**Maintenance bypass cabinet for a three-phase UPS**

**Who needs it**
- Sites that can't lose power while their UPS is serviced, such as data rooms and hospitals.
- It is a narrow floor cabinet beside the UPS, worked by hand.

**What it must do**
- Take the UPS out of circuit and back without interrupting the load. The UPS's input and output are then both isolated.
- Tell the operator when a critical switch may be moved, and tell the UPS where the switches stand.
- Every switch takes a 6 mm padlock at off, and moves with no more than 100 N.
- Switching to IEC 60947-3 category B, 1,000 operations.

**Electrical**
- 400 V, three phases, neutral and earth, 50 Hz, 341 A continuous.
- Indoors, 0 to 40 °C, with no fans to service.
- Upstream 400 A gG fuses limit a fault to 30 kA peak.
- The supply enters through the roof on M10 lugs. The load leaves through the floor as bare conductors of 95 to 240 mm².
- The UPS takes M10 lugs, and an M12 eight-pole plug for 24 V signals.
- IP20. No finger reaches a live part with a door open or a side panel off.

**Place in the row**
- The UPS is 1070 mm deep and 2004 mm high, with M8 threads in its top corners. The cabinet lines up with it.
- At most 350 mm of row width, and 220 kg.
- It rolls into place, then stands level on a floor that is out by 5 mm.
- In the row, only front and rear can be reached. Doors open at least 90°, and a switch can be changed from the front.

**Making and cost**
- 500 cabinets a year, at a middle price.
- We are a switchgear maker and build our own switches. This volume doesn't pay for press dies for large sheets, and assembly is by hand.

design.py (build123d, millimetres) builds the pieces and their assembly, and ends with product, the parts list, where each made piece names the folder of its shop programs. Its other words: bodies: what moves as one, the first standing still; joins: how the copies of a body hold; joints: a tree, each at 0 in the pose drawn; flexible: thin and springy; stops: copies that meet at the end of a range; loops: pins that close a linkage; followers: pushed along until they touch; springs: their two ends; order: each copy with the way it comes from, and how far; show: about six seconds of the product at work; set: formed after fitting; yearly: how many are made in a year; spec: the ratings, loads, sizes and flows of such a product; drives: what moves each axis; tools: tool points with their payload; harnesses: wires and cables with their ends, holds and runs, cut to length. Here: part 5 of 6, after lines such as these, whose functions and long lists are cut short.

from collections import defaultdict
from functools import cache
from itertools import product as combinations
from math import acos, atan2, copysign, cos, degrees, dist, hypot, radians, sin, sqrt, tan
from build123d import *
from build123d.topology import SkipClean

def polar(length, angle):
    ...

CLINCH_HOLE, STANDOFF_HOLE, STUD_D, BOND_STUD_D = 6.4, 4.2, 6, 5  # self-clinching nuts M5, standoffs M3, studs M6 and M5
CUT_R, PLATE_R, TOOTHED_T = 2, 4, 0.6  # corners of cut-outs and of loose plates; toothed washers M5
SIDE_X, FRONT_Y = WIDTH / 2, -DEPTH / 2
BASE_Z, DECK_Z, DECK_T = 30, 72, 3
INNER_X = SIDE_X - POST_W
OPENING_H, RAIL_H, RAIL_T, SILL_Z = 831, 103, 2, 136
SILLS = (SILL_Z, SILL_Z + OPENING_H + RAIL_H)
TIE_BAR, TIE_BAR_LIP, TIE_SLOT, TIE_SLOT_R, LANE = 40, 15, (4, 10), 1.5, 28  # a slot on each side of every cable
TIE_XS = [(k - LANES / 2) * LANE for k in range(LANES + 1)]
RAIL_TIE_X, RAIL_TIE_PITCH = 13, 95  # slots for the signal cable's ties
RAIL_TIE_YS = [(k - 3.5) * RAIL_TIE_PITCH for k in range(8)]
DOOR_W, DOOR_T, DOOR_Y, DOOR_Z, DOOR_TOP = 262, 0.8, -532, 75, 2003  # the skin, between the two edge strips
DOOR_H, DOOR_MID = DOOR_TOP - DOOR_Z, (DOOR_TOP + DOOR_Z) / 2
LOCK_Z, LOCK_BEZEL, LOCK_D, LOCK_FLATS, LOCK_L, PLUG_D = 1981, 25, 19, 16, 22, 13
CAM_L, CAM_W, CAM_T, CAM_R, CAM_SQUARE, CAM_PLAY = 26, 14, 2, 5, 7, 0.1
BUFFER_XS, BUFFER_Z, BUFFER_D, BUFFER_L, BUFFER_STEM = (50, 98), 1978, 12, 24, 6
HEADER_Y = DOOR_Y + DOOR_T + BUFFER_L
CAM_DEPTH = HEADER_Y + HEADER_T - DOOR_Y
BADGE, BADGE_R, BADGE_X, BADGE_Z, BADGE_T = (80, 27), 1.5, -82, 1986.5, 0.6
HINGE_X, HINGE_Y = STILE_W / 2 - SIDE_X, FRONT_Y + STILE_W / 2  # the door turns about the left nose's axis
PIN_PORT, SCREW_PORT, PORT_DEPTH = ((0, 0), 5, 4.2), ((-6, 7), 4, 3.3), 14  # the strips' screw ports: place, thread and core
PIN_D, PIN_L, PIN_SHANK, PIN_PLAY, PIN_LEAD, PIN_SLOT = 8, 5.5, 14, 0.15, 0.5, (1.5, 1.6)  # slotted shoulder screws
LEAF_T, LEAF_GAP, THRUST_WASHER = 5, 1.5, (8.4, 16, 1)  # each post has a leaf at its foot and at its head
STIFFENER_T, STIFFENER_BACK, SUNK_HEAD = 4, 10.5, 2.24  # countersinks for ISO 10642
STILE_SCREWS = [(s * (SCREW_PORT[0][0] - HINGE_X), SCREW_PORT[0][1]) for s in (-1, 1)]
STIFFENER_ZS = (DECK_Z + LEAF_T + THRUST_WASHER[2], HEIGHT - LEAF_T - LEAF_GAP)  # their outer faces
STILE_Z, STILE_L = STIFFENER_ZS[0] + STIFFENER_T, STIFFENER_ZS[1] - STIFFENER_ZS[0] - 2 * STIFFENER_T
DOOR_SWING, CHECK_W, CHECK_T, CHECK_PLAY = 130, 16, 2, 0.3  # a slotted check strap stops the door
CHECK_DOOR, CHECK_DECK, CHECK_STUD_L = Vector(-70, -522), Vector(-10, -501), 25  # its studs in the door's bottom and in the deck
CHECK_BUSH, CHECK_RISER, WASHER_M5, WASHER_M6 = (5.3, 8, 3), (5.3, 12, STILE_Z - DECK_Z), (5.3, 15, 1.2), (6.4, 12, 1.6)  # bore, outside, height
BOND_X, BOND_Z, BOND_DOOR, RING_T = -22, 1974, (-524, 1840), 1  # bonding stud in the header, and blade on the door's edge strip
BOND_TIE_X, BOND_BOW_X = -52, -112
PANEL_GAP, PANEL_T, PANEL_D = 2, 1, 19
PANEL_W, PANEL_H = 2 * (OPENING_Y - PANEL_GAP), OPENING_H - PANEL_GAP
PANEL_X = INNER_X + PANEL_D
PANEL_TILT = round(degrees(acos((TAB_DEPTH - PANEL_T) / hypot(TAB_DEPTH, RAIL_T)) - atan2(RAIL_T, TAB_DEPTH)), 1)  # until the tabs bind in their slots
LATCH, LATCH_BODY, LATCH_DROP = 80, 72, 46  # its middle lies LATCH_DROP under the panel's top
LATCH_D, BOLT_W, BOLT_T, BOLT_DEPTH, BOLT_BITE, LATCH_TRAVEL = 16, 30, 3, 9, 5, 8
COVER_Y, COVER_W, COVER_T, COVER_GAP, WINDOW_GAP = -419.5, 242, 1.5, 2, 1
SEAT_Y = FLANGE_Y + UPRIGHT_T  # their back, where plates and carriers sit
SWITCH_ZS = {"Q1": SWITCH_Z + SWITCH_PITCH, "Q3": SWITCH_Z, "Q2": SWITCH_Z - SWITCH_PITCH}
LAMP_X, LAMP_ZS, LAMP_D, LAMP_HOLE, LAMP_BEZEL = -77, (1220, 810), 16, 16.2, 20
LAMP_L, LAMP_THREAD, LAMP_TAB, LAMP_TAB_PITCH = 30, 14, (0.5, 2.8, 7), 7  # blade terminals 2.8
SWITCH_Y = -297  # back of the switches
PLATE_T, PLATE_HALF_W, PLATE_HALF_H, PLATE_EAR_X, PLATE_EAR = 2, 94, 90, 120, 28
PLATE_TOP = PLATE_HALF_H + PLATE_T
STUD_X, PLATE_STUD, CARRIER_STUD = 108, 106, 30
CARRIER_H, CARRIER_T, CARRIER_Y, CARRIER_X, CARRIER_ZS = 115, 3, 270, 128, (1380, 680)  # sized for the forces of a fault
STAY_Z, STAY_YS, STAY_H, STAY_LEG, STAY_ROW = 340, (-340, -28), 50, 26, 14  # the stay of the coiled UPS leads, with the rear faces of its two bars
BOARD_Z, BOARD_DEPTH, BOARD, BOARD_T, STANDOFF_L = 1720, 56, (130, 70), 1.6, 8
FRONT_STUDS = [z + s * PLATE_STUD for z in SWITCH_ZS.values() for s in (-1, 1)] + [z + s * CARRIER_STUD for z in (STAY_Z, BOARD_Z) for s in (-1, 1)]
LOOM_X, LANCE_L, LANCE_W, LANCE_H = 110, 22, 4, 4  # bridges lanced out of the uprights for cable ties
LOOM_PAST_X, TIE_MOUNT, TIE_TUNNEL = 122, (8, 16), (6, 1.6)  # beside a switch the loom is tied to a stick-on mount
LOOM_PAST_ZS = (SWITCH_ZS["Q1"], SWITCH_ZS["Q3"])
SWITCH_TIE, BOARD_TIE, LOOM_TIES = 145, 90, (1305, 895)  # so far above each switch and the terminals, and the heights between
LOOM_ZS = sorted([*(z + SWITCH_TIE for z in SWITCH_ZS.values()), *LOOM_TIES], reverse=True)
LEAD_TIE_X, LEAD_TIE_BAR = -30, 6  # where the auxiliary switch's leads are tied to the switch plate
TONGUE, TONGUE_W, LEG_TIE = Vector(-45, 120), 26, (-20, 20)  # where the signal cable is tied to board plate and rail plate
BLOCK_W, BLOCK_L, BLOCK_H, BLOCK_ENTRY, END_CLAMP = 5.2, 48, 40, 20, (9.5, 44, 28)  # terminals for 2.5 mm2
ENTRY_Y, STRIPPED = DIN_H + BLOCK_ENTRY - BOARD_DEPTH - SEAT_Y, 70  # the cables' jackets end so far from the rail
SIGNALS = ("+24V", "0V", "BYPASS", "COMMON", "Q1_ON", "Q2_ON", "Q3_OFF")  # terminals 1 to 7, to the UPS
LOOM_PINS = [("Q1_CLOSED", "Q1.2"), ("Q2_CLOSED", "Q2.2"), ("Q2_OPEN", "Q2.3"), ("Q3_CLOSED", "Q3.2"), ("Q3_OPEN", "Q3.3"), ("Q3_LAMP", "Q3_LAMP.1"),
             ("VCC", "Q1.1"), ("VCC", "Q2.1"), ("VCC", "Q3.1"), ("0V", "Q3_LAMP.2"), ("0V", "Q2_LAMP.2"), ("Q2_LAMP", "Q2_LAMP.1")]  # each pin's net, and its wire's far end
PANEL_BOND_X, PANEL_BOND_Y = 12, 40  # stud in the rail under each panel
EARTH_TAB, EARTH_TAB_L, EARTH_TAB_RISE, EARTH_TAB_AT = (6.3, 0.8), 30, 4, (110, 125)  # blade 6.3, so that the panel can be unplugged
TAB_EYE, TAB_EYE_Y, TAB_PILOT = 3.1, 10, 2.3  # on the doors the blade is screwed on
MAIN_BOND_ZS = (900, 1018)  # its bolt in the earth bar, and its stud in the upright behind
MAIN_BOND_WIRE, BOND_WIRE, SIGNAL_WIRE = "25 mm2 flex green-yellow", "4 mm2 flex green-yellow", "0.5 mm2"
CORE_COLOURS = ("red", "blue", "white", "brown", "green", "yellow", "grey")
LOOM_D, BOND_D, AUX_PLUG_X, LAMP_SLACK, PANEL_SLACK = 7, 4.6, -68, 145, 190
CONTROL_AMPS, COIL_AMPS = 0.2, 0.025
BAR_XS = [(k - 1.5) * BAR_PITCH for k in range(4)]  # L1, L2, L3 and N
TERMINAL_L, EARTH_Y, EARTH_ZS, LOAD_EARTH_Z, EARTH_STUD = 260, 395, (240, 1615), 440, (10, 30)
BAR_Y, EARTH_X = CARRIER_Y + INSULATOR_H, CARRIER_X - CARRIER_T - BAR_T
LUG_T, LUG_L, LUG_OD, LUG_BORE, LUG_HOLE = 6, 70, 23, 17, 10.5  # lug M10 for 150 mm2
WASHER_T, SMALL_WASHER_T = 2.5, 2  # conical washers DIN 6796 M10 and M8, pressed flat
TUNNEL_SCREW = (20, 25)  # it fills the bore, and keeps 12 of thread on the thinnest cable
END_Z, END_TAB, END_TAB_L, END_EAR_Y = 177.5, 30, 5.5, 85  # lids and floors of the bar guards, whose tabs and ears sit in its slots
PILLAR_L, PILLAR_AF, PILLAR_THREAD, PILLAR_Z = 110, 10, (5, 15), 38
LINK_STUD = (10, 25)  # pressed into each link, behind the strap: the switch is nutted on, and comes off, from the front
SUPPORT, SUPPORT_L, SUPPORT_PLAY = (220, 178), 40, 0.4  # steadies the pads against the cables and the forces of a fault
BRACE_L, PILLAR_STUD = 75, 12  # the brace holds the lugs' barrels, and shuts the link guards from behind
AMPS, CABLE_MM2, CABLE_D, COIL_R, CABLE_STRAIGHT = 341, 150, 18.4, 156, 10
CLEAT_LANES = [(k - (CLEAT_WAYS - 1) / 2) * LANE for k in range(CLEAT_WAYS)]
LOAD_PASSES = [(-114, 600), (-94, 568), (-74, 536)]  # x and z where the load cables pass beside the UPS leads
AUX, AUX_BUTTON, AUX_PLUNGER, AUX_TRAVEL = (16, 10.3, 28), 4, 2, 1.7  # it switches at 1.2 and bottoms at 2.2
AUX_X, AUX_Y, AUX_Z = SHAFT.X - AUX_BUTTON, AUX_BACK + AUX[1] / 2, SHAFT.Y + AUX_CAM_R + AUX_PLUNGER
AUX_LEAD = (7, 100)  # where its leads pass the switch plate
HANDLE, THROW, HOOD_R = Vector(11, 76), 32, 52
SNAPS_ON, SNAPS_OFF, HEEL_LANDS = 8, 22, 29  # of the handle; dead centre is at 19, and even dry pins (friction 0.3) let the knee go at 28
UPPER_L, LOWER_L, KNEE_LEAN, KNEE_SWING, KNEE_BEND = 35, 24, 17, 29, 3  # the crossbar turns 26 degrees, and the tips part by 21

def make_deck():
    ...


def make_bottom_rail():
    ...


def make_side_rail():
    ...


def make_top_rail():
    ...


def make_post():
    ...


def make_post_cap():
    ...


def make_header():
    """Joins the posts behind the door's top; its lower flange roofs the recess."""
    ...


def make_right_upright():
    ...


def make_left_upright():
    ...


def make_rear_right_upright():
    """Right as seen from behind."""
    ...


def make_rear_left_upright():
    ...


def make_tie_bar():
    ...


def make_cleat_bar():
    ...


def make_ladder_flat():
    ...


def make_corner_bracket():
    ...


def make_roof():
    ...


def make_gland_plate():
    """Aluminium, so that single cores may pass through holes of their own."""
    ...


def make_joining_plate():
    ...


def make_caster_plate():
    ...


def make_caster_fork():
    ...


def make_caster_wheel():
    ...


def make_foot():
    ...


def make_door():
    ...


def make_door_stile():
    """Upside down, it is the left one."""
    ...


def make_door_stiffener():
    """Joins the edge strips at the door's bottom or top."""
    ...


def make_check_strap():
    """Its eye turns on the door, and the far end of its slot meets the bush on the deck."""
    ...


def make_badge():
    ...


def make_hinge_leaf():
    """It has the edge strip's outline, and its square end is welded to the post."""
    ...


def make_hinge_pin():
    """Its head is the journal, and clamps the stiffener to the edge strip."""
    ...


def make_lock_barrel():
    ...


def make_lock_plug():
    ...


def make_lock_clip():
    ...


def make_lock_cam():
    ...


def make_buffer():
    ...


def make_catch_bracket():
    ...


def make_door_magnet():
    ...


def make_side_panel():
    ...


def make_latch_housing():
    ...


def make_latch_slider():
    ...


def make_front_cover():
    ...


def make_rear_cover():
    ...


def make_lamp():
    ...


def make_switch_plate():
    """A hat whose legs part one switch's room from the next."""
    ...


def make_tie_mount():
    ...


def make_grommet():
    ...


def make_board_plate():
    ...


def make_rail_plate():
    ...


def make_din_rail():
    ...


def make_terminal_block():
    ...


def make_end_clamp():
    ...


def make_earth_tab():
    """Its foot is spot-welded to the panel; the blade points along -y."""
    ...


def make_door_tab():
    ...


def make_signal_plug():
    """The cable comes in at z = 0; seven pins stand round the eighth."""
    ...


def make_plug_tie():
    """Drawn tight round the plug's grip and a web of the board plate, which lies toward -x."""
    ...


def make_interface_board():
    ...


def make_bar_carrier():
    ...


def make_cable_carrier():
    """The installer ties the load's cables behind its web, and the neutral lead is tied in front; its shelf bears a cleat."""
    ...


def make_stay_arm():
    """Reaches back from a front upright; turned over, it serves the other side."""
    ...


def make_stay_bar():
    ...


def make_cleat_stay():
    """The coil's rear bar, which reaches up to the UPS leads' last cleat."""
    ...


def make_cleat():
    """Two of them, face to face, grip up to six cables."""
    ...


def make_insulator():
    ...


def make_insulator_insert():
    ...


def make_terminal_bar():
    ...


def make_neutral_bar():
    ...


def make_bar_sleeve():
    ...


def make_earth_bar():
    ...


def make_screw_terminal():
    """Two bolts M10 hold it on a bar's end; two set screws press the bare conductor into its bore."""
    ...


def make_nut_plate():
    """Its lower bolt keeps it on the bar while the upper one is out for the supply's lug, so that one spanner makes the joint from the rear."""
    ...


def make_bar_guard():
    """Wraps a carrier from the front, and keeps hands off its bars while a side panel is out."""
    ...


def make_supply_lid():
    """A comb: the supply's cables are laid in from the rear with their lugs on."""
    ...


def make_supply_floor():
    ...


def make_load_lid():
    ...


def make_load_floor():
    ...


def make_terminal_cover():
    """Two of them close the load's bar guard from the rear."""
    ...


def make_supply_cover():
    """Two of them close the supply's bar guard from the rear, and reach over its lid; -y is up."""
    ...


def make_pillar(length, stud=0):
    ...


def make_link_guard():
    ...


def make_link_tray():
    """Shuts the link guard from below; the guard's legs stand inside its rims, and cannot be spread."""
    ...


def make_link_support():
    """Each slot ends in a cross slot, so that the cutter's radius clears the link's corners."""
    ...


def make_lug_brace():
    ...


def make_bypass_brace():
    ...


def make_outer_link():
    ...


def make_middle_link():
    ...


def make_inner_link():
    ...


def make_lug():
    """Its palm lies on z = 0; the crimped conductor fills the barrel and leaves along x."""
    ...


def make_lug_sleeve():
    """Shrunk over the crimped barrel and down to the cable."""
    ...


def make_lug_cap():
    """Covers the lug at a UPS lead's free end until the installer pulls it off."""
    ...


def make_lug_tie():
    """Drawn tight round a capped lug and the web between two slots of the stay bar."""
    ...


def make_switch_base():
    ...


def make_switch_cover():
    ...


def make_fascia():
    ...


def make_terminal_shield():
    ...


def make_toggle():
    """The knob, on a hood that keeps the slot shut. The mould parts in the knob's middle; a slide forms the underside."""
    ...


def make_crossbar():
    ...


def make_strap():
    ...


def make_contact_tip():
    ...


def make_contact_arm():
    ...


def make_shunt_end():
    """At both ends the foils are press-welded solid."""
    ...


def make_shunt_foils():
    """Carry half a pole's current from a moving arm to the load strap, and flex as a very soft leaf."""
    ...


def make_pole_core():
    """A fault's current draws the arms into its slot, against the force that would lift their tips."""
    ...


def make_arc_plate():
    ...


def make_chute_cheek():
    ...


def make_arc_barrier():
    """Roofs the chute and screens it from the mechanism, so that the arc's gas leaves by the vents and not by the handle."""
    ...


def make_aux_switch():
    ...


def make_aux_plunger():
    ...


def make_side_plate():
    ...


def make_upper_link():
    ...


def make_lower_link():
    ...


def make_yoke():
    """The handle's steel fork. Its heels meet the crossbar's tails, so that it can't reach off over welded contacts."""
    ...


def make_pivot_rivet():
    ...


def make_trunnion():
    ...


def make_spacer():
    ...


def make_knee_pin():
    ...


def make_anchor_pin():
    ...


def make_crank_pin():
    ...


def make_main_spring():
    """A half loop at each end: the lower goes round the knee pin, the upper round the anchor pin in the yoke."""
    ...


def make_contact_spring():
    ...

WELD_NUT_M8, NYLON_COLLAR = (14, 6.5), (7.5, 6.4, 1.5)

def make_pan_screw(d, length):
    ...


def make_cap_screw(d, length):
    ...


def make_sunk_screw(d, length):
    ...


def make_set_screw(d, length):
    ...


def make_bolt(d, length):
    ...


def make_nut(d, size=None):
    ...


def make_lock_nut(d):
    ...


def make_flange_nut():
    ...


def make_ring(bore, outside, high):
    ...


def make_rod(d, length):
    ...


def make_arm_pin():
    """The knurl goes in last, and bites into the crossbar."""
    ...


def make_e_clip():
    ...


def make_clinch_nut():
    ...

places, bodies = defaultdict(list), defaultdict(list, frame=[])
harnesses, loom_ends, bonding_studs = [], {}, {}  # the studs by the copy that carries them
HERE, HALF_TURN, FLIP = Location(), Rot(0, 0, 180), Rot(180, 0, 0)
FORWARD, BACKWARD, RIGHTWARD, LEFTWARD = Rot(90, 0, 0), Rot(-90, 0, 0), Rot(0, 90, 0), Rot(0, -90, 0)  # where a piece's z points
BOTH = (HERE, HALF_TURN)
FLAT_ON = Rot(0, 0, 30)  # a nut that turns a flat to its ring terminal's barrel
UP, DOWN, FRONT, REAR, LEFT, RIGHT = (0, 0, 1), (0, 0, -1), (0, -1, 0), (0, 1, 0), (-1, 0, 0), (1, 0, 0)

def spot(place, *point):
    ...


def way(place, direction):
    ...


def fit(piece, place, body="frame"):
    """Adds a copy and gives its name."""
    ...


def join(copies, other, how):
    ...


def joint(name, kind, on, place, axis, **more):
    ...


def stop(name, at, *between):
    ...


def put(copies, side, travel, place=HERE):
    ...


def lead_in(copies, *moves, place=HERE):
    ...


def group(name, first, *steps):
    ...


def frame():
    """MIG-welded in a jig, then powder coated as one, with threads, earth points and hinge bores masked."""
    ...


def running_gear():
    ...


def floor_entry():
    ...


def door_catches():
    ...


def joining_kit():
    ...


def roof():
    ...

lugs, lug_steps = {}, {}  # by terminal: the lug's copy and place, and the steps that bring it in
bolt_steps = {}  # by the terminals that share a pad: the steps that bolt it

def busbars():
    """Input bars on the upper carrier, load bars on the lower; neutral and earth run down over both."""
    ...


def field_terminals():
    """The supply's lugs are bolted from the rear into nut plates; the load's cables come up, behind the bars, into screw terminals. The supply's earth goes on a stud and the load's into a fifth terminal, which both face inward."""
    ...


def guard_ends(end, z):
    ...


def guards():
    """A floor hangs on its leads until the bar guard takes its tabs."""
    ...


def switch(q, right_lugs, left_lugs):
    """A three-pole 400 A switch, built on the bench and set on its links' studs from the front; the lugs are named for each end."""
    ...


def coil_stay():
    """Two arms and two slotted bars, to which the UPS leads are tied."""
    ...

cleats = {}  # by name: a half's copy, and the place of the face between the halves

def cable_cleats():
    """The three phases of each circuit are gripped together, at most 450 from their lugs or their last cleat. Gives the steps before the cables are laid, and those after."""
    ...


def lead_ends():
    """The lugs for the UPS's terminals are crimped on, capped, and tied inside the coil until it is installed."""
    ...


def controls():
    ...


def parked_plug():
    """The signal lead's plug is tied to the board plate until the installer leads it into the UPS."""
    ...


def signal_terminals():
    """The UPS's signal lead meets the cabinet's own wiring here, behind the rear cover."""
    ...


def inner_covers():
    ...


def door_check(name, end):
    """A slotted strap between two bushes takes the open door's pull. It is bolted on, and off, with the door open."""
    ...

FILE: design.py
def door(name, k):
    end, body, lock = BOTH[k - 1], f"{name} door", f"{name} lock"

    def face(x, z):
        return end * Pos(x, DOOR_Y, z) * FORWARD

    sheet, middle = fit("Door", face(0, DOOR_MID), body), end * Pos(0, HINGE_Y, STILE_Z + STILE_L / 2)
    buffers = join([fit("Door buffer", end * Pos(x, HEADER_Y, BUFFER_Z) * FORWARD) for x in BUFFER_XS], f"Header-{k}", "snap")
    turns = [middle * Rot(0, turn, 0) for turn in (0, 180)]
    bottom, top = (turn * Pos(0, 0, -STILE_L / 2 - STIFFENER_T) for turn in turns)
    stiffeners = join([fit("Door stiffener", place, body) for place in (top, bottom)], sheet, "weld")  # TIG-stitched, then coated as one
    stiles = join([fit("Door stile", turn * Pos(-HINGE_X, 0), body) for turn in turns], sheet, "glue")  # structural acrylic along the fins
    screws = [put([fit("Stile screw", place * Pos(x, y) * FLIP, body) for x, y in STILE_SCREWS], DOWN, 20, place) for place in (bottom, top)]
    pins = [fit("Hinge pin", place, body) for place in (bottom * Pos(HINGE_X, 0), top * Pos(-HINGE_X, 0))]  # set with thread lock, and greased
    hinge = end * Pos(HINGE_X, HINGE_Y, DECK_Z + LEAF_T)
    washer = fit("Thrust washer", hinge)
    blade = end * Plane((-INNER_X, *BOND_DOOR), FRONT, RIGHT).location
    tab, tab_screw = fit("Door tab", blade, body), fit("Tab screw", blade * Pos(0, TAB_EYE_Y, EARTH_TAB[1]), body)
    keyhole = face(0, LOCK_Z)
    barrel, plug = fit("Lock barrel", keyhole, body), fit("Lock plug", keyhole, lock)
    clip = join([fit("Lock clip", keyhole * Pos(0, 0, -DOOR_T) * HALF_TURN, body)], barrel, "clamp")
    cam = fit("Lock cam", keyhole * Pos(0, 0, -CAM_DEPTH), lock)
    check_stud = join([fit("Check stud", end * Pos(CHECK_DOOR) * Pos(0, 0, STIFFENER_ZS[0]), body)], stiffeners[1], "press")
    fittings = [put(stiffeners, REAR, 30, end), put(check_stud, DOWN, 30), put(stiles, REAR, 30, end), *screws, put(pins[:1], DOWN, 20),
                put([tab], RIGHT, 30, end), put([tab_screw], RIGHT, 30, end), put([barrel, plug], FRONT, 40, end), lead_in(clip, (0, 40, 0), place=end)]
    if name == "front":
        fittings.append(put(join([fit("Badge", face(BADGE_X, BADGE_Z), body)], sheet, "glue"), FRONT, 10))
    joint(body, "hinge", "frame", hinge, DOWN, range=[0, DOOR_SWING], after={lock: 90}, holds_by="hand")  # free when open; the magnet holds it shut
    joint(lock, "hinge", body, keyhole, UP, range=[0, 90], holds_by=[plug, barrel])
    stop(body, 0, sheet, buffers[1])
    nut = fit("Nut M5", end * Pos(BOND_X, HEADER_Y - RING_T, BOND_Z) * FORWARD * FLAT_ON)
    door_bond(name, end, f"Header-{k}", blade, tab)
    riser, *check = door_check(name, end)
    return [put([nut, *buffers], FRONT, 40, end), riser, put([washer], UP, 20), group(body, sheet, *fittings),  # it is set on its lower pin, and swung in under the upper leaf
            {**lead_in([f"@{body}"], (0, 0, PIN_L + 1), (0, -60, 0), place=end), "turn": {"at": spot(hinge, 0, -THRUST_WASHER[1] / 2, 0), "axis": way(end, RIGHT), "angle": 1}},
            put(pins[1:], UP, 30), put([cam], REAR, 150, end),
            put([fit("Cam screw", keyhole * Pos(0, 0, -CAM_DEPTH - CAM_T) * FLIP, lock)], REAR, 150, end), *check]


def side_panel(name, side, z, rail):
    at = side * Plane.YZ.offset(PANEL_X).location * Pos(0, z + PANEL_H / 2)
    body, latch, grip = f"{name} panel", f"{name} latch", at * Pos(0, PANEL_H / 2 - LATCH_DROP)
    panel = fit("Side panel", at, body)
    unit = [*join([fit("Latch housing", grip, body)], panel, "snap"), fit("Latch slider", grip, latch)]
    edge = at * Pos(0, -PANEL_H / 2, -2 * PANEL_T)
    joint(body, "hinge", "frame", edge, RIGHT, range=[0, PANEL_TILT], after={latch: LATCH_TRAVEL}, holds_by="hand")  # it tilts on its tabs, and is then lifted out
    joint(latch, "slide", body, grip, FRONT, range=[0, LATCH_TRAVEL], holds_by=unit[::-1])
    blade = at * Pos(EARTH_TAB_AT[0], EARTH_TAB_AT[1] - PANEL_H / 2, -PANEL_T) * Rot(0, 180, 0)
    ring = side * Pos(SIDE_X - PANEL_BOND_X, PANEL_BOND_Y, z - RAIL_T)
    tab, nut = join([fit("Earth tab", blade, body)], panel, "weld"), fit("Nut M5", ring * Pos(0, 0, -RING_T) * FLIP * FLAT_ON)
    panel_bond(body, ring, bonding_studs[rail], nut, blade, tab[0])
    return [lead_in([nut], (0, 0, -12), (-30, 0, 0), (0, 0, 80), (80, 0, 0), place=side), group(body, panel, put(tab, LEFT, 30, side)),
            {**lead_in([f"@{body}"], (0, 0, 12), (60, 0, 0), place=side), "turn": {"at": spot(edge), "axis": way(at, RIGHT), "angle": 4}},
            {**lead_in(unit, (0, -8, 2), (0, -14, 6), (0, 0, 40), place=at), "turn": {"at": spot(grip, 0, LATCH / 2, 0), "axis": way(at, LEFT), "angle": 14}}]


# ================================================================ cables
# Supply: 400 V, 3 phases, N and PE, 341 A, through the roof to the input bars. The switches don't trip: upstream fuses or a limiting breaker protect them and the leads.
#   input bars - Q1 - UPS input leads; UPS output leads - Q2 - load bars; the loops put Q3 from input to load.
#   The load's cables leave from screw terminals on the load bars, straight down past the cable carrier and through the deck.
#   N and PE pass unswitched on their bars. The eight UPS leads end in lugs; they stay coiled and capped until they are led into the UPS.
# Control: 24 V, 0.2 A from the UPS by the signal lead and its plug to terminals 1 and 2, and by the signal cable to the interface board, where it is fused at 0.75 A.
#   The signal loom joins the board to the three changeover switches (a relay each, 25 mA) and the two lamps (21 mA).
#   Terminal 3 brings the UPS's word that it is on internal bypass; 4 to 7 tell it that Q1 and Q2 are closed and that Q3 is open.
#   A broken wire or a dead relay so reads as "bypass closed", and keeps the inverter off.
# Bonding: a lead of 25 mm2 from the earth bar to the frame, and one of 4 mm2 from the frame to each door and side panel.
#   The inner covers, the roof and the gland plates are earthed through the toothed washers under their screws.


def lug_end(name):
    lug, place = lugs[name]
    return {"on": lug, "drawn": lug, "by": "ring M10", "mm2": CABLE_MM2, "at": spot(place, LUG_L, 0, LUG_OD / 2), "out": way(place, RIGHT)}


def power_cable(name, net, terminals, route, holds):
    """A finished lead, dressed along its route of points and the names of holds. Gives its steps: both lugs go in, and a pad is bolted once it has all its lugs."""
    first, last = map(lug_end, terminals)
    fixed, via, stretch = {**holds, "b": last}, ["a"], [first["at"]]
    for item in (*route, "b"):
        stretch.append(fixed[item]["at"] if isinstance(item, str) else item)
        if isinstance(item, str):
            via += [round(sum(map(dist, stretch, stretch[1:]))), *stretch[1:-1], item]
            stretch = stretch[-1:]
    harnesses.append({"name": name, "after": f"@{last['on']}", "ends": {"a": first, "b": last}, "holds": holds, "runs": [{"via": via, "dressed": True}],
                      "wires": [[net, "a.1", "b.1", *([f"{CABLE_MM2} mm2 silicone green-yellow"] if net == "PE" else [f"{CABLE_MM2} mm2 silicone black", AMPS])]]})
    steps = [step for terminal in terminals for step in lug_steps.pop(terminal)]
    return steps + [step for pad in list(bolt_steps) if lug_steps.keys().isdisjoint(pad) for step in bolt_steps.pop(pad)]


def fair(start, end):
    """Points of a fair curve between two lugs, holds or passing places; it runs straight for a little at each."""
    leave = Vector(start.get("out") or start["along"])
    arrive = -Vector(end["out"]) if "out" in end else Vector(end["along"])
    a, b = Vector(start["at"]) + leave * CABLE_STRAIGHT, Vector(end["at"]) - arrive * CABLE_STRAIGHT
    fullness = 0.55 - 0.21 * leave.dot(arrive)  # of an arc or an ellipse
    curve = Edge.make_bezier(a, a + leave * fullness * leave.dot(b - a), b - arrive * fullness * arrive.dot(b - a), b)
    count = round(curve.length / CABLE_D / 1.5)
    return [[round(v, 1) for v in curve @ (k / count)] for k in range(count + 1)]


def led(start, holds):
    """A route from a lug through the holds in turn."""
    stations = [start, *holds.values()]
    return [item for a, b, name in zip(stations, stations[1:], holds) for item in (*fair(a, b), name)]


def gripped(name, lane, along=DOWN):
    half, split = cleats[name]
    return {name: {"by": half, "after": half, "at": spot(split, CLEAT_LANES[lane], 0, 0), "along": along}}


def bow(x, y, z, r, *angles):
    """Points on an upright arc round (y, z) in the lane x."""
    return [[x, round(y + polar(r, a).X, 1), round(z + polar(r, a).Y, 1)] for a in angles]


def tie(bar, lane):
    """Lanes are counted from the left of the coil."""
    place = places["Tie bar"][bar - 1]
    return {"tie": f"Tie bar-{bar}", "at": spot(place, TIE_XS[lane] + LANE / 2, 0, CABLE_D / 2), "along": way(place, FRONT)}


def stay(piece, lane, along):
    return {"tie": f"{piece}-1", "at": spot(places[piece][0], TIE_XS[lane] + LANE / 2, CABLE_D / 2, STAY_ROW), "along": along}


def coiled(lane, *angles):
    """Points of the coil's lower half, by the angle run past the front tie bar."""
    x, y, z = tie(1, lane)["at"]
    return bow(x, y, z + COIL_R, COIL_R, *(-90 - a for a in angles))


def ups_lead(net, lug, lane, holds, before=(), onward=()):
    """From its holds it runs under the coil, up the front stay bar, and over the top to its capped lug."""
    route = [*(before or led(lug_end(lug), holds)), *onward]
    holds = holds | {"coil": tie(1, lane), "rise": stay("Stay bar", lane, UP)}
    end, (x, front, z) = lug_end(f"lane {lane}"), holds["rise"]["at"]
    r = (end["at"][1] - front) / 2
    turn = ["coil", *coiled(lane, *range(15, 91, 15)), "rise", *bow(x, front + r, z, r, *range(165, 0, -15))]
    return power_cable(f"lead {net}", net, (lug, f"lane {lane}"), [*route, *turn], holds)


def inner_cable(name, net, first, last, holds, past=None):
    route = [*fair(lug_end(first), past), *led(past, holds)] if past else led(lug_end(first), holds)
    return power_cable(name, net, (first, last), [*route, *fair(holds[route[-1]], lug_end(last))], holds)


def power_cables():
    """The UPS input leads cross from the left lanes to the right ones behind Q3, so that each set of loops has its own side.
    Braces, floors and the open cleats are there before the first lead."""
    opened, closed = cable_cleats()
    steps = [guard_ends("floor", -END_Z), *opened]
    lead_ends()
    for k, phase in enumerate(("L1", "L2", "L3")):
        supply, load, (x, z) = f"input {phase}", f"load {phase}", LOAD_PASSES[k]
        steps += inner_cable(f"input loop {phase}", supply, f"Q1 input loop {phase}", f"Q3 input loop {phase}", gripped("upper", k + 3))
        steps += inner_cable(f"load loop {phase}", load, f"Q3 load loop {phase}", f"Q2 load loop {phase}", gripped("lower", k))
        steps += inner_cable(f"input cable {phase}", supply, f"Q1 {supply}", supply, gripped("back", 2 * k + 1) | gripped("input", 2 * k + 1, REAR))
        past = {"at": (x, STAY_YS[1], z), "along": Vector(REAR).rotate(Axis.X, -40)}
        steps += inner_cable(f"load cable {phase}", load, f"Q2 {load}", load, gripped("load", 2 * k, REAR), past)
        ladder = gripped("upper", k) | gripped("middle", k + 2) | gripped("lower", k + 3)
        for net, lug, lane, holds in ((f"UPS input {phase}", f"Q1 UPS {phase}", k, ladder), (f"UPS output {phase}", f"Q2 UPS {phase}", k + 3, {})):
            steps += ups_lead(net, lug, lane, holds | gripped("stay", lane) | {"drop": stay("Cleat stay", lane + 2, DOWN)}, onward=coiled(lane, *range(-75, 0, 15)))
    web = {"tie": "Cable carrier-1", "at": spot(places["Cable carrier"][0], BAR_XS[3], -CARRIER_T - CABLE_D / 2, -STAY_ROW), "along": DOWN}
    steps += ups_lead("N", "N", 6, {"web": web, "floor": tie(2, 6)})
    (x, y, z), floor = lug_end("PE")["at"], tie(2, 7)
    r = z - 5 - floor["at"][2]
    return steps + ups_lead("PE", "PE", 7, {"floor": floor}, before=[*bow(x, y - r, z - 5, r, -30, -60), "floor"]) + closed


def lance(upright, end, z):
    return {"tie": upright, "at": spot(end, -LOOM_X if "Left" in upright else LOOM_X, SEAT_Y + LANCE_H + LOOM_D / 2, z), "along": DOWN}


def wire_colour(net):
    return {"VCC": "red", "0V": "blue"}.get(net, "grey" if net.endswith("OPEN") else "white")

def auxiliary_lead(q, aux, plate):
    """The microswitch's own leads, tied to the switch plate; their plug passes the grommet, so that the switch comes out whole. Q1's break contact is not used."""
    nets = [net for net, end in sorted(LOOM_PINS, key=lambda pin: pin[1]) if end.startswith(f"{q}.")]
    at, (x, z), level = Pos(0, SWITCH_Y, SWITCH_ZS[q]) * FORWARD, AUX_LEAD, PLATE_TOP
    plug = {"by": "Micro-Fit 2x2", "at": spot(at, AUX_PLUG_X, level + 6, z), "row": FRONT, "keyed": "each branch reaches only its own switch"}
    harnesses.append({
        "name": f"{q} auxiliary", "after": f"@{q}",
        "ends": {"switch": {"on": aux, "by": "lead", "at": spot(at, x, AUX_Y, AUX_Z + AUX[0]), "out": FRONT, "row": RIGHT, "pitch": 2},
                 "plug": {**plug, "out": RIGHT, "mates": f"signal loom.{q}"}},
        "holds": {"tie": {"tie": plate, "at": spot(at, LEAD_TIE_X, level + 2, z), "along": LEFT}},
        "runs": [["switch", 73, spot(at, x, AUX_Y + 4, z - 2), spot(at, x, level + 4, z), spot(at, x - 12, level + 14, z), "tie", 32, "plug"]],
        "wires": [[net, f"switch.{k}", f"plug.{k}", f"{SIGNAL_WIRE} {wire_colour(net)}", COIL_AMPS] for k, net in enumerate(nets, 1)]})
    loom_ends[q] = {**plug, "out": LEFT, "mates": f"{q} auxiliary.plug"}


def signal_loom():
    """From the board down the left front upright, sleeved because it passes the switches. The lamps' branches are long enough to be unplugged with the cover held off."""
    ties, levels = {f"tie {z}": lance("Left upright-1", HERE, z) for z in LOOM_ZS}, sorted([*LOOM_ZS, *LOOM_PAST_ZS], reverse=True)
    ties |= {f"tie {z}": {"tie": f"Tie mount-{k}", "at": [-LOOM_PAST_X, SEAT_Y + LANCE_H + LOOM_D / 2, z], "along": DOWN} for k, z in enumerate(LOOM_PAST_ZS, 1)}
    ends = {"board": {"board": "Interface board-1", "ref": "J2"}, **loom_ends}
    runs = [["board", 145, f"tie {LOOM_ZS[0]}"]]
    for high, low in zip(levels, levels[1:]):
        past_studs = [[-PLATE_EAR_X, SEAT_Y + 12, z] for z in sorted(FRONT_STUDS, reverse=True) if low < z < high]
        points = [ties[f"tie {high}"]["at"], *past_studs, ties[f"tie {low}"]["at"]]
        runs.append([f"tie {high}", int(sum(map(dist, points, points[1:]))) + 1, *past_studs, f"tie {low}"])
    for q, z in SWITCH_ZS.items():
        runs.append([f"tie {z + SWITCH_TIE}", 76, [-LOOM_X, SEAT_Y + 22, z + PLATE_STUD + 12], q])
    for k, (q, z) in enumerate(zip(("Q3", "Q2"), LAMP_ZS), 1):
        tabs = COVER_Y + LAMP_L + LAMP_TAB[2]
        ends[f"{q}_LAMP"] = {"on": f"Lamp-{k}", "by": "spade 2.8", "at": [LAMP_X, tabs, z], "out": REAR, "row": RIGHT, "pitch": LAMP_TAB_PITCH}
        runs.append([f"tie {SWITCH_ZS[q] + SWITCH_TIE}", LAMP_SLACK, [-LOOM_X, tabs, z - 15], [-LOOM_X, tabs + 35, z], [LAMP_X - 12, tabs + 42, z], f"{q}_LAMP"])
    wires = [[net, f"board.{k}", end, f"{SIGNAL_WIRE} {wire_colour(net)}", COIL_AMPS] for k, (net, end) in enumerate(LOOM_PINS, 1)]
    harnesses.append({"name": "signal loom", "after": "@controls", "ends": ends, "holds": ties, "runs": [{"via": run, "cover": "grey sleeve"} for run in runs], "wires": wires})


def along_top_rail(end, plate, rail, upright):
    """Holds and run of a control cable from a plate's upper tongue, along a top rail, and down the upright at the other end."""
    level = SILLS[1] + OPENING_H + RAIL_T + LOOM_D / 2
    ties = {f"rail {k}": {"tie": rail, "at": spot(end, -INNER_X - 2.5, y, level), "along": way(end, REAR)} for k, y in enumerate(RAIL_TIE_YS, 1)}
    run = [item for name in ties for item in (RAIL_TIE_PITCH + 1, name)][1:]
    run[len(run) // 2:len(run) // 2 + 1] = [RAIL_TIE_PITCH + 2, spot(end, 6 - INNER_X, 0, level)]  # bowed away from the latch's bolt
    ties["upper tongue"] = {"tie": f"{plate}-1", "at": spot(places[plate][0], TONGUE.X, TONGUE.Y, LOOM_D / 2), "along": way(end, LEFT)}
    ties["upright"] = lance(upright, end * HALF_TURN, BOARD_Z + BOARD_TIE)
    return ties, ["upper tongue", 145, *run, 148, spot(end, -LOOM_X - 5, ENTRY_Y, level - 16), "upright"]  # it swings clear of the rail's edge


def control_cable(name, side, end, holds, run, after):
    """Seven cores from a plug to the terminals, which they enter from below (side -1) or from above."""
    ends = {"plug": end, "strip": {"by": "strip", "at": [0, ENTRY_Y, BOARD_Z + side * STRIPPED], "along": (0, 0, -side)}}
    for k, place in enumerate(places["Terminal block"], 1):
        ends[f"X{k}"] = {"on": f"Terminal block-{k}", "by": "ferrule", "at": spot(place, 0, side * BLOCK_L / 2, BLOCK_ENTRY), "out": (0, 0, side)}
    cores = [[net, str(k), str(k), colour, CONTROL_AMPS if k < 3 else COIL_AMPS] for k, (net, colour) in enumerate(zip(SIGNALS, CORE_COLOURS), 1)]
    harnesses.append({"name": name, "after": after, "ends": ends, "holds": holds, "runs": [["plug", *run, 85, "strip"], *(["strip", 46, f"X{k}"] for _, k, *_ in cores)],
                      "cables": [{"kind": "7x0.5 control cable", "d": LOOM_D, "from": "plug", "to": "strip", "cores": cores}],
                      "wires": [[net, f"strip.{k}", f"X{k}.1", f"{SIGNAL_WIRE} {colour}", amps] for net, k, _, colour, amps in cores]})


def signal_cable():
    """From the board along the left side to the terminals."""
    (holds, run), plate = along_top_rail(HERE, "Board plate", "Top rail-2", "Rear right upright-1"), places["Rail plate"][0]
    holds["leg"] = {"tie": "Rail plate-1", "at": spot(plate, PLATE_HALF_W - PLATE_T + LOOM_D / 2, *LEG_TIE), "along": DOWN}
    holds["lower tongue"] = {"tie": "Rail plate-1", "at": spot(plate, -TONGUE.X, -TONGUE.Y, LOOM_D / 2), "along": RIGHT}
    control_cable("signal cable", -1, {"board": "Interface board-1", "ref": "J1"}, holds, [125, *run, 120, "leg", 130, "lower tongue"], "@controls")


def signal_lead():
    """From the UPS's plug to the terminals; it is stowed along the right side."""
    holds, run = along_top_rail(HALF_TURN, "Rail plate", "Top rail-1", "Right upright-1")
    plug = {"on": "Signal plug-1", "drawn": "Signal plug-1", "by": "M12 8", "at": spot(places["Signal plug"][0]), "out": UP}
    control_cable("UPS signal lead", 1, plug, holds, [96, *run[::-1]], "Plug tie-1")


def blade_end(blade, tab):
    return {"on": tab, "by": "spade 6.3", "at": spot(blade, 0, -EARTH_TAB_L / 2, EARTH_TAB_RISE + EARTH_TAB[1] / 2), "out": way(blade, FRONT)}


def panel_bond(name, ring, stud, nut, blade, tab):
    ends = {"a": {"on": stud, "by": "ring M5", "at": spot(ring), "out": way(ring, LEFT), "row": DOWN}, "b": blade_end(blade, tab)}
    run = ["a", PANEL_SLACK, spot(ring, -28, 10, 18), spot(ring, -15, 45, 40), "b"]
    harnesses.append({"name": f"{name} bond", "after": nut, "ends": ends, "runs": [run], "wires": [["PE", "a.1", "b.1", BOND_WIRE]]})


def door_bond(name, end, header, blade, tab):
    """It comes down beside the hinge, behind the edge strip's fin."""
    ends = {"a": {"on": bonding_studs[header], "by": "ring M5", "at": spot(end, BOND_X, HEADER_Y, BOND_Z), "out": way(end, LEFT), "row": way(end, FRONT)}, "b": blade_end(blade, tab)}
    holds = {"tie": {"tie": header, "at": spot(end, BOND_TIE_X, HEADER_Y - BOND_D / 2, BOND_Z), "along": way(end, LEFT)}}
    runs = [["a", 19, "tie"], {"via": ["tie", 162, spot(end, BOND_BOW_X, HEADER_Y - 8, BOND_Z - 4), "b"], "cover": "clear sleeve"}]  # its bow pays out as the edge strip turns
    harnesses.append({"name": f"{name} door bond", "ends": ends, "holds": holds, "runs": runs, "wires": [["PE", "a.1", "b.1", BOND_WIRE]]})


def main_bond(bolt, stud):
    ends = {"a": {"on": bolt, "by": "ring M8", "at": [EARTH_X, EARTH_Y, MAIN_BOND_ZS[0]], "out": UP, "row": LEFT},
            "b": {"on": stud, "by": "ring M6", "at": [STUD_X, -SEAT_Y, MAIN_BOND_ZS[1]], "out": DOWN, "row": FRONT}}
    harnesses.append({"name": "main bond", "after": "@controls", "ends": ends, "runs": [["a", 104, "b"]], "wires": [["PE", "a.1", "b.1", MAIN_BOND_WIRE]]})


order = [*frame(), *running_gear(), *floor_entry(), *door_catches(), *joining_kit(), *busbars(), *field_terminals(),
         *switch("Q2", ["UPS"], ["load loop", "load"]), *switch("Q1", ["input loop", "input"], ["UPS"]), *switch("Q3", ["input loop"], ["load loop"]),
         *coil_stay(), *power_cables(), *signal_terminals(), *controls(), *parked_plug(), *guards(),
         *inner_covers(), *door("front", 1), *door("rear", 2), *roof(),
         *side_panel("lower right", HERE, SILLS[0], "Bottom rail-1"), *side_panel("upper right", HERE, SILLS[1], "Side rail-1"),
         *side_panel("lower left", HALF_TURN, SILLS[0], "Bottom rail-2"), *side_panel("upper left", HALF_TURN, SILLS[1], "Side rail-2")]
signal_loom()
signal_cable()
signal_lead()

if __name__ == "__main__":
    assembly = Compound(children=[
        *[place * make_deck() for place in places["Deck"]],  # Deck
        *[place * make_bottom_rail() for place in places["Bottom rail"]],  # Bottom rail
        *[place * make_side_rail() for place in places["Side rail"]],  # Side rail
        *[place * make_top_rail() for place in places["Top rail"]],  # Top rail
        *[place * make_post() for place in places["Post"]],  # Post
        *[place * make_post_cap() for place in places["Post cap"]],  # Post cap
        *[place * make_header() for place in places["Header"]],  # Header
        *[place * make_right_upright() for place in places["Right upright"]],  # Right upright
        *[place * make_left_upright() for place in places["Left upright"]],  # Left upright
        *[place * make_rear_right_upright() for place in places["Rear right upright"]],  # Rear right upright
        *[place * make_rear_left_upright() for place in places["Rear left upright"]],  # Rear left upright
        *[place * make_tie_bar() for place in places["Tie bar"]],  # Tie bar
        *[place * make_cleat_bar() for place in places["Cleat bar"]],  # Cleat bar
        *[place * make_ladder_flat() for place in places["Ladder flat"]],  # Ladder flat
        *[place * make_corner_bracket() for place in places["Corner bracket"]],  # Corner bracket
        *[place * make_roof() for place in places["Roof"]],  # Roof
        *[place * make_gland_plate() for place in places["Gland plate"]],  # Gland plate
        *[place * make_joining_plate() for place in places["Joining plate"]],  # Joining plate
        *[place * make_door() for place in places["Door"]],  # Door
        *[place * make_door_stiffener() for place in places["Door stiffener"]],  # Door stiffener
        *[place * make_door_stile() for place in places["Door stile"]],  # Door stile
        *[place * make_check_strap() for place in places["Check strap"]],  # Check strap
        *[place * make_badge() for place in places["Badge"]],  # Badge
        *[place * make_hinge_leaf() for place in places["Hinge leaf"]],  # Hinge leaf
        *[place * make_hinge_pin() for place in places["Hinge pin"]],  # Hinge pin
        *[place * make_lock_cam() for place in places["Lock cam"]],  # Lock cam
        *[place * make_catch_bracket() for place in places["Catch bracket"]],  # Catch bracket
        *[place * make_side_panel() for place in places["Side panel"]],  # Side panel
        *[place * make_front_cover() for place in places["Front cover"]],  # Front cover
        *[place * make_rear_cover() for place in places["Rear cover"]],  # Rear cover
        *[place * make_switch_plate() for place in places["Switch plate"]],  # Switch plate
        *[place * make_board_plate() for place in places["Board plate"]],  # Board plate
        *[place * make_rail_plate() for place in places["Rail plate"]],  # Rail plate
        *[place * make_bar_carrier() for place in places["Bar carrier"]],  # Bar carrier
        *[place * make_cable_carrier() for place in places["Cable carrier"]],  # Cable carrier
        *[place * make_stay_arm() for place in places["Stay arm"]],  # Stay arm
        *[place * make_stay_bar() for place in places["Stay bar"]],  # Stay bar
        *[place * make_cleat_stay() for place in places["Cleat stay"]],  # Cleat stay
        *[place * make_cleat() for place in places["Cleat"]],  # Cleat
        *[place * make_interface_board() for place in places["Interface board"]],  # Interface board
        *[place * make_insulator() for place in places["Insulator"]],  # Insulator
        *[place * make_insulator_insert() for place in places["Insulator insert"]],  # Insulator insert
        *[place * make_terminal_bar() for place in places["Terminal bar"]],  # Terminal bar
        *[place * make_neutral_bar() for place in places["Neutral bar"]],  # Neutral bar
        *[place * make_earth_bar() for place in places["Earth bar"]],  # Earth bar
        *[place * make_screw_terminal() for place in places["Screw terminal"]],  # Screw terminal
        *[place * make_nut_plate() for place in places["Nut plate"]],  # Nut plate
        *[place * make_bar_guard() for place in places["Bar guard"]],  # Bar guard
        *[place * make_supply_lid() for place in places["Supply lid"]],  # Supply lid
        *[place * make_supply_floor() for place in places["Supply floor"]],  # Supply floor
        *[place * make_load_lid() for place in places["Load lid"]],  # Load lid
        *[place * make_load_floor() for place in places["Load floor"]],  # Load floor
        *[place * make_terminal_cover() for place in places["Terminal cover"]],  # Terminal cover
        *[place * make_supply_cover() for place in places["Supply cover"]],  # Supply cover
        *[place * make_link_guard() for place in places["Link guard"]],  # Link guard
        *[place * make_link_tray() for place in places["Link tray"]],  # Link tray
        *[place * make_link_support() for place in places["Link support"]],  # Link support
        *[place * make_lug_brace() for place in places["Lug brace"]],  # Lug brace
        *[place * make_bypass_brace() for place in places["Bypass brace"]],  # Bypass brace
        *[place * make_outer_link() for place in places["Outer link"]],  # Outer link
        *[place * make_middle_link() for place in places["Middle link"]],  # Middle link
        *[place * make_inner_link() for place in places["Inner link"]],  # Inner link
        *[place * make_switch_base() for place in places["Switch base"]],  # Switch base
        *[place * make_switch_cover() for place in places["Switch cover"]],  # Switch cover
        *[place * make_fascia() for place in places["Fascia"]],  # Fascia
        *[place * make_terminal_shield() for place in places["Terminal shield"]],  # Terminal shield
        *[place * make_toggle() for place in places["Toggle"]],  # Toggle
        *[place * make_crossbar() for place in places["Crossbar"]],  # Crossbar
        *[place * make_strap() for place in places["Strap"]],  # Strap
        *[place * make_contact_tip() for place in places["Contact tip"]],  # Contact tip
        *[place * make_contact_arm() for place in places["Contact arm"]],  # Contact arm
        *[place * make_arc_plate() for place in places["Arc plate"]],  # Arc plate
        *[place * make_pole_core() for place in places["Pole core"]],  # Pole core
        *[place * make_chute_cheek() for place in places["Chute cheek"]],  # Chute cheek
        *[place * make_arc_barrier() for place in places["Arc barrier"]],  # Arc barrier
        *[place * make_side_plate() for place in places["Side plate"]],  # Side plate
        *[place * make_upper_link() for place in places["Upper link"]],  # Upper link
        *[place * make_lower_link() for place in places["Lower link"]],  # Lower link
        *[place * make_yoke() for place in places["Yoke"]],  # Yoke
        *[place * make_pivot_rivet() for place in places["Pivot rivet"]],  # Pivot rivet
        *[place * make_trunnion() for place in places["Trunnion"]],  # Trunnion
        *[place * make_spacer() for place in places["Spacer"]],  # Spacer
        *[place * make_knee_pin() for place in places["Knee pin"]],  # Knee pin
        *[place * make_anchor_pin() for place in places["Anchor pin"]],  # Anchor pin
        *[place * make_crank_pin() for place in places["Crank pin"]],  # Crank pin
        *[place * make_main_spring() for place in places["Main spring"]],  # Main spring
        *[place * make_contact_spring() for place in places["Contact spring"]],  # Contact spring
        *[place * make_nut(12) for place in places["Weld nut"]],  # Weld nut
        *[place * make_nut(8, WELD_NUT_M8) for place in places["Weld nut M8"]],  # Weld nut M8
        *[place * make_foot() for place in places["Levelling foot"]],  # Levelling foot
        *[place * make_caster_plate() for place in places["Caster plate"]],  # Caster plate
        *[place * make_caster_fork() for place in places["Caster fork"]],  # Caster fork
        *[place * make_caster_wheel() for place in places["Caster wheel"]],  # Caster wheel
        *[place * make_lock_barrel() for place in places["Lock barrel"]],  # Lock barrel
        *[place * make_lock_plug() for place in places["Lock plug"]],  # Lock plug
        *[place * make_lock_clip() for place in places["Lock clip"]],  # Lock clip
        *[place * make_buffer() for place in places["Door buffer"]],  # Door buffer
        *[place * make_door_magnet() for place in places["Door magnet"]],  # Door magnet
        *[place * make_ring(*CHECK_BUSH) for place in places["Check bush"]],  # Check bush
        *[place * make_ring(*CHECK_RISER) for place in places["Check riser"]],  # Check riser
        *[place * make_latch_housing() for place in places["Latch housing"]],  # Latch housing
        *[place * make_latch_slider() for place in places["Latch slider"]],  # Latch slider
        *[place * make_lamp() for place in places["Lamp"]],  # Lamp
        *[place * make_nut(16) for place in places["Lamp nut"]],  # Lamp nut
        *[place * make_din_rail() for place in places["DIN rail"]],  # DIN rail
        *[place * make_terminal_block() for place in places["Terminal block"]],  # Terminal block
        *[place * make_end_clamp() for place in places["End clamp"]],  # End clamp
        *[place * make_earth_tab() for place in places["Earth tab"]],  # Earth tab
        *[place * make_door_tab() for place in places["Door tab"]],  # Door tab
        *[place * make_pan_screw(2.9, 6.5) for place in places["Tab screw"]],  # Tab screw
        *[place * make_sunk_screw(SCREW_PORT[1], 12) for place in places["Stile screw"]],  # Stile screw
        *[place * make_ring(*THRUST_WASHER) for place in places["Thrust washer"]],  # Thrust washer
        *[place * make_grommet() for place in places["Grommet"]],  # Grommet
        *[place * make_tie_mount() for place in places["Tie mount"]],  # Tie mount
        *[place * make_signal_plug() for place in places["Signal plug"]],  # Signal plug
        *[place * make_plug_tie() for place in places["Plug tie"]],  # Plug tie
        *[place * make_pillar(PILLAR_L) for place in places["Pillar"]],  # Pillar
        *[place * make_pillar(SUPPORT_L) for place in places["Short pillar"]],  # Short pillar
        *[place * make_pillar(BRACE_L, PILLAR_STUD) for place in places["Brace pillar"]],  # Brace pillar
        *[place * make_lug() for place in places["Cable lug"]],  # Cable lug
        *[place * make_lug_sleeve() for place in places["Lug sleeve"]],  # Lug sleeve
        *[place * make_bar_sleeve() for place in places["Bar sleeve"]],  # Bar sleeve
        *[place * make_lug_cap() for place in places["Lug cap"]],  # Lug cap
        *[place * make_lug_tie() for place in places["Cable tie"]],  # Cable tie
        *[place * make_shunt_foils() for place in places["Shunt foils"]],  # Shunt foils
        *[place * make_shunt_end() for place in places["Shunt end"]],  # Shunt end
        *[place * make_aux_switch() for place in places["Auxiliary switch"]],  # Auxiliary switch
        *[place * make_aux_plunger() for place in places["Auxiliary plunger"]],  # Auxiliary plunger
        *[place * make_ring(10.5, 23, WASHER_T) for place in places["Conical washer"]],  # Conical washer
        *[place * make_rod(6, 16) for place in places["Stud M6"]],  # Stud M6
        *[place * make_rod(5, 12) for place in places["Bonding stud"]],  # Bonding stud
        *[place * make_rod(BOND_STUD_D, CHECK_STUD_L) for place in places["Check stud"]],  # Check stud
        *[place * make_rod(*EARTH_STUD) for place in places["Earth stud"]],  # Earth stud
        *[place * make_rod(*LINK_STUD) for place in places["Link stud"]],  # Link stud
        *[place * make_clinch_nut() for place in places["Clinch nut"]],  # Clinch nut
        *[place * make_ring(3, 4.2, STANDOFF_L) for place in places["Standoff"]],  # Standoff
        *[place * make_pan_screw(5, 10) for place in places["Cover screw"]],  # Cover screw
        *[place * make_pan_screw(5, 16) for place in places["Pillar screw"]],  # Pillar screw
        *[place * make_pan_screw(5, 12) for place in places["Guard screw"]],  # Guard screw
        *[place * make_pan_screw(4, 8) for place in places["Cam screw"]],  # Cam screw
        *[place * make_pan_screw(4, 8) for place in places["Magnet screw"]],  # Magnet screw
        *[place * make_pan_screw(3, 6) for place in places["Board screw"]],  # Board screw
        *[place * make_pan_screw(3.5, 16) for place in places["Toggle screw"]],  # Toggle screw
        *[place * make_pan_screw(2.9, 16) for place in places["Auxiliary screw"]],  # Auxiliary screw
        *[place * make_pan_screw(4.2, 16) for place in places["Strap screw"]],  # Strap screw
        *[place * make_pan_screw(4.2, 16) for place in places["Case screw"]],  # Case screw
        *[place * make_pan_screw(4.2, 25) for place in places["Shield screw"]],  # Shield screw
        *[place * make_cap_screw(5, 60) for place in places["Switch screw"]],  # Switch screw
        *[place * make_set_screw(*TUNNEL_SCREW) for place in places["Clamping screw"]],  # Clamping screw
        *[place * make_bolt(8, 16) for place in places["Joining bolt"]],  # Joining bolt
        *[place * make_bolt(5, 10) for place in places["Gland bolt"]],  # Gland bolt
        *[place * make_bolt(6, 60) for place in places["Cleat bolt"]],  # Cleat bolt
        *[place * make_bolt(8, 14) for place in places["Insulator bolt"]],  # Insulator bolt
        *[place * make_bolt(8, 20) for place in places["Bar bolt"]],  # Bar bolt
        *[place * make_bolt(8, 25) for place in places["Earth bolt"]],  # Earth bolt
        *[place * make_bolt(10, 25) for place in places["Tunnel bolt"]],  # Tunnel bolt
        *[place * make_bolt(10, 30) for place in places["Lug bolt"]],  # Lug bolt
        *[place * make_bolt(10, 35) for place in places["Long lug bolt"]],  # Long lug bolt
        *[place * make_lock_nut(5) for place in places["Nut M5"]],  # Nut M5
        *[place * make_flange_nut() for place in places["Nut M6"]],  # Nut M6
        *[place * make_nut(8) for place in places["Nut M8"]],  # Nut M8
        *[place * make_nut(10) for place in places["Nut M10"]],  # Nut M10
        *[place * make_ring(*WASHER_M5) for place in places["Washer M5"]],  # Washer M5
        *[place * make_ring(*WASHER_M6) for place in places["Washer M6"]],  # Washer M6
        *[place * make_ring(8.4, 18, SMALL_WASHER_T) for place in places["Washer M8"]],  # Washer M8
        *[place * make_ring(5.3, 10, TOOTHED_T) for place in places["Toothed washer"]],  # Toothed washer
        *[place * make_arm_pin() for place in places["Arm pin"]],  # Arm pin
        *[place * make_e_clip() for place in places["Crank clip"]],  # Crank clip
    ])


def thread(male, d, pitch, start, end):
    return {"male": male, "d": d, "pitch": pitch, "from": [0, 0, start], "to": [0, 0, end]}


def bought(name, finish, material, grams, *threads):
    return {"bought": name, "finish": finish, "material": material, "grams": grams, "threads": list(threads)}


def pillar(name, finish, material, grams, length, stud=0):
    d, deep = PILLAR_THREAD
    foot = thread(True, d, 0.8, 0, -stud) if stud else thread(False, d, 0.8, 0, deep)
    return bought(f"{name} hexagon spacer {PILLAR_AF} x {length}, M{d}, {'male' if stud else 'female'} and female", finish, material, grams,
                  foot, thread(False, d, 0.8, length, length - deep))


def throw(q, off):
    """The hand takes the spring over centre; only then do the contacts snap across."""
    return [{"move": {f"{q} handle": SNAPS_OFF if off else SNAPS_ON}, "seconds": 0.4},
            {"move": {f"{q} upper link": KNEE_SWING * off}, "seconds": 0.1},
            {"move": {f"{q} handle": THROW * off}, "seconds": 0.1}]


POWDER, GRAPHITE, ZINC, TIN, CASE, LATCH_PLASTIC = "#333430 paint", "#585a61 paint", "zinc steel", "tin", "#4b4d53 plastic", "#2f302d plastic"
LAMINATE = "#a8352b plastic"
CASTER = "swivel castor, nylon wheel 50 x 26, plate 60 x 60, 100 kg"
CAM_LOCK = "quarter-turn cam lock 19 x 16, wafer tumblers"
SLAM_LATCH = "snap-in slam latch 80 x 80 with return spring and key lock"
SHUNT = "laminated copper shunt 60 mm2, 150 foils 8 x 0.05, press-welded ends"
MICROSWITCH = "microswitch 28 x 16 x 10.3, changeover, gold contacts, 250 V 0.1 A, with leads for 600 V"

product = {
    "name": "UPS maintenance bypass cabinet",
    "yearly": 500,
    "pieces": {
        "Deck": {"folder": "deck", "material": "mild steel S235", "finish": POWDER},
        "Bottom rail": {"folder": "bottom_rail", "material": "steel DC01", "finish": POWDER},
        "Side rail": {"folder": "side_rail", "material": "steel DC01", "finish": POWDER},
        "Top rail": {"folder": "top_rail", "material": "steel DC01", "finish": POWDER},
        "Post": {"folder": "post", "material": "mild steel S235", "finish": POWDER},
        "Post cap": {"folder": "post_cap", "material": "mild steel S235", "finish": POWDER},
        "Header": {"folder": "header", "material": "steel DC01", "finish": POWDER},
        "Right upright": {"folder": "right_upright", "material": "steel DC01", "finish": POWDER},
        "Left upright": {"folder": "left_upright", "material": "steel DC01", "finish": POWDER},
        "Rear right upright": {"folder": "rear_right_upright", "material": "steel DC01", "finish": POWDER},
        "Rear left upright": {"folder": "rear_left_upright", "material": "steel DC01", "finish": POWDER},
        "Tie bar": {"folder": "tie_bar", "material": "mild steel S235", "finish": POWDER},
        "Cleat bar": {"folder": "cleat_bar", "material": "mild steel S235", "finish": POWDER},
        "Ladder flat": {"folder": "ladder_flat", "material": "mild steel S235", "finish": POWDER},
        "Corner bracket": {"folder": "corner_bracket", "material": "mild steel S235", "finish": POWDER},
        "Roof": {"folder": "roof", "material": "steel DC01", "finish": POWDER},
        "Gland plate": {"folder": "gland_plate", "material": "aluminium 5052-H32", "finish": POWDER},
        "Joining plate": {"folder": "joining_plate", "material": "mild steel S235", "finish": POWDER},
        "Door": {"folder": "door", "material": "steel DC01", "finish": POWDER},
        "Door stiffener": {"folder": "door_stiffener", "material": "mild steel S235", "finish": POWDER},
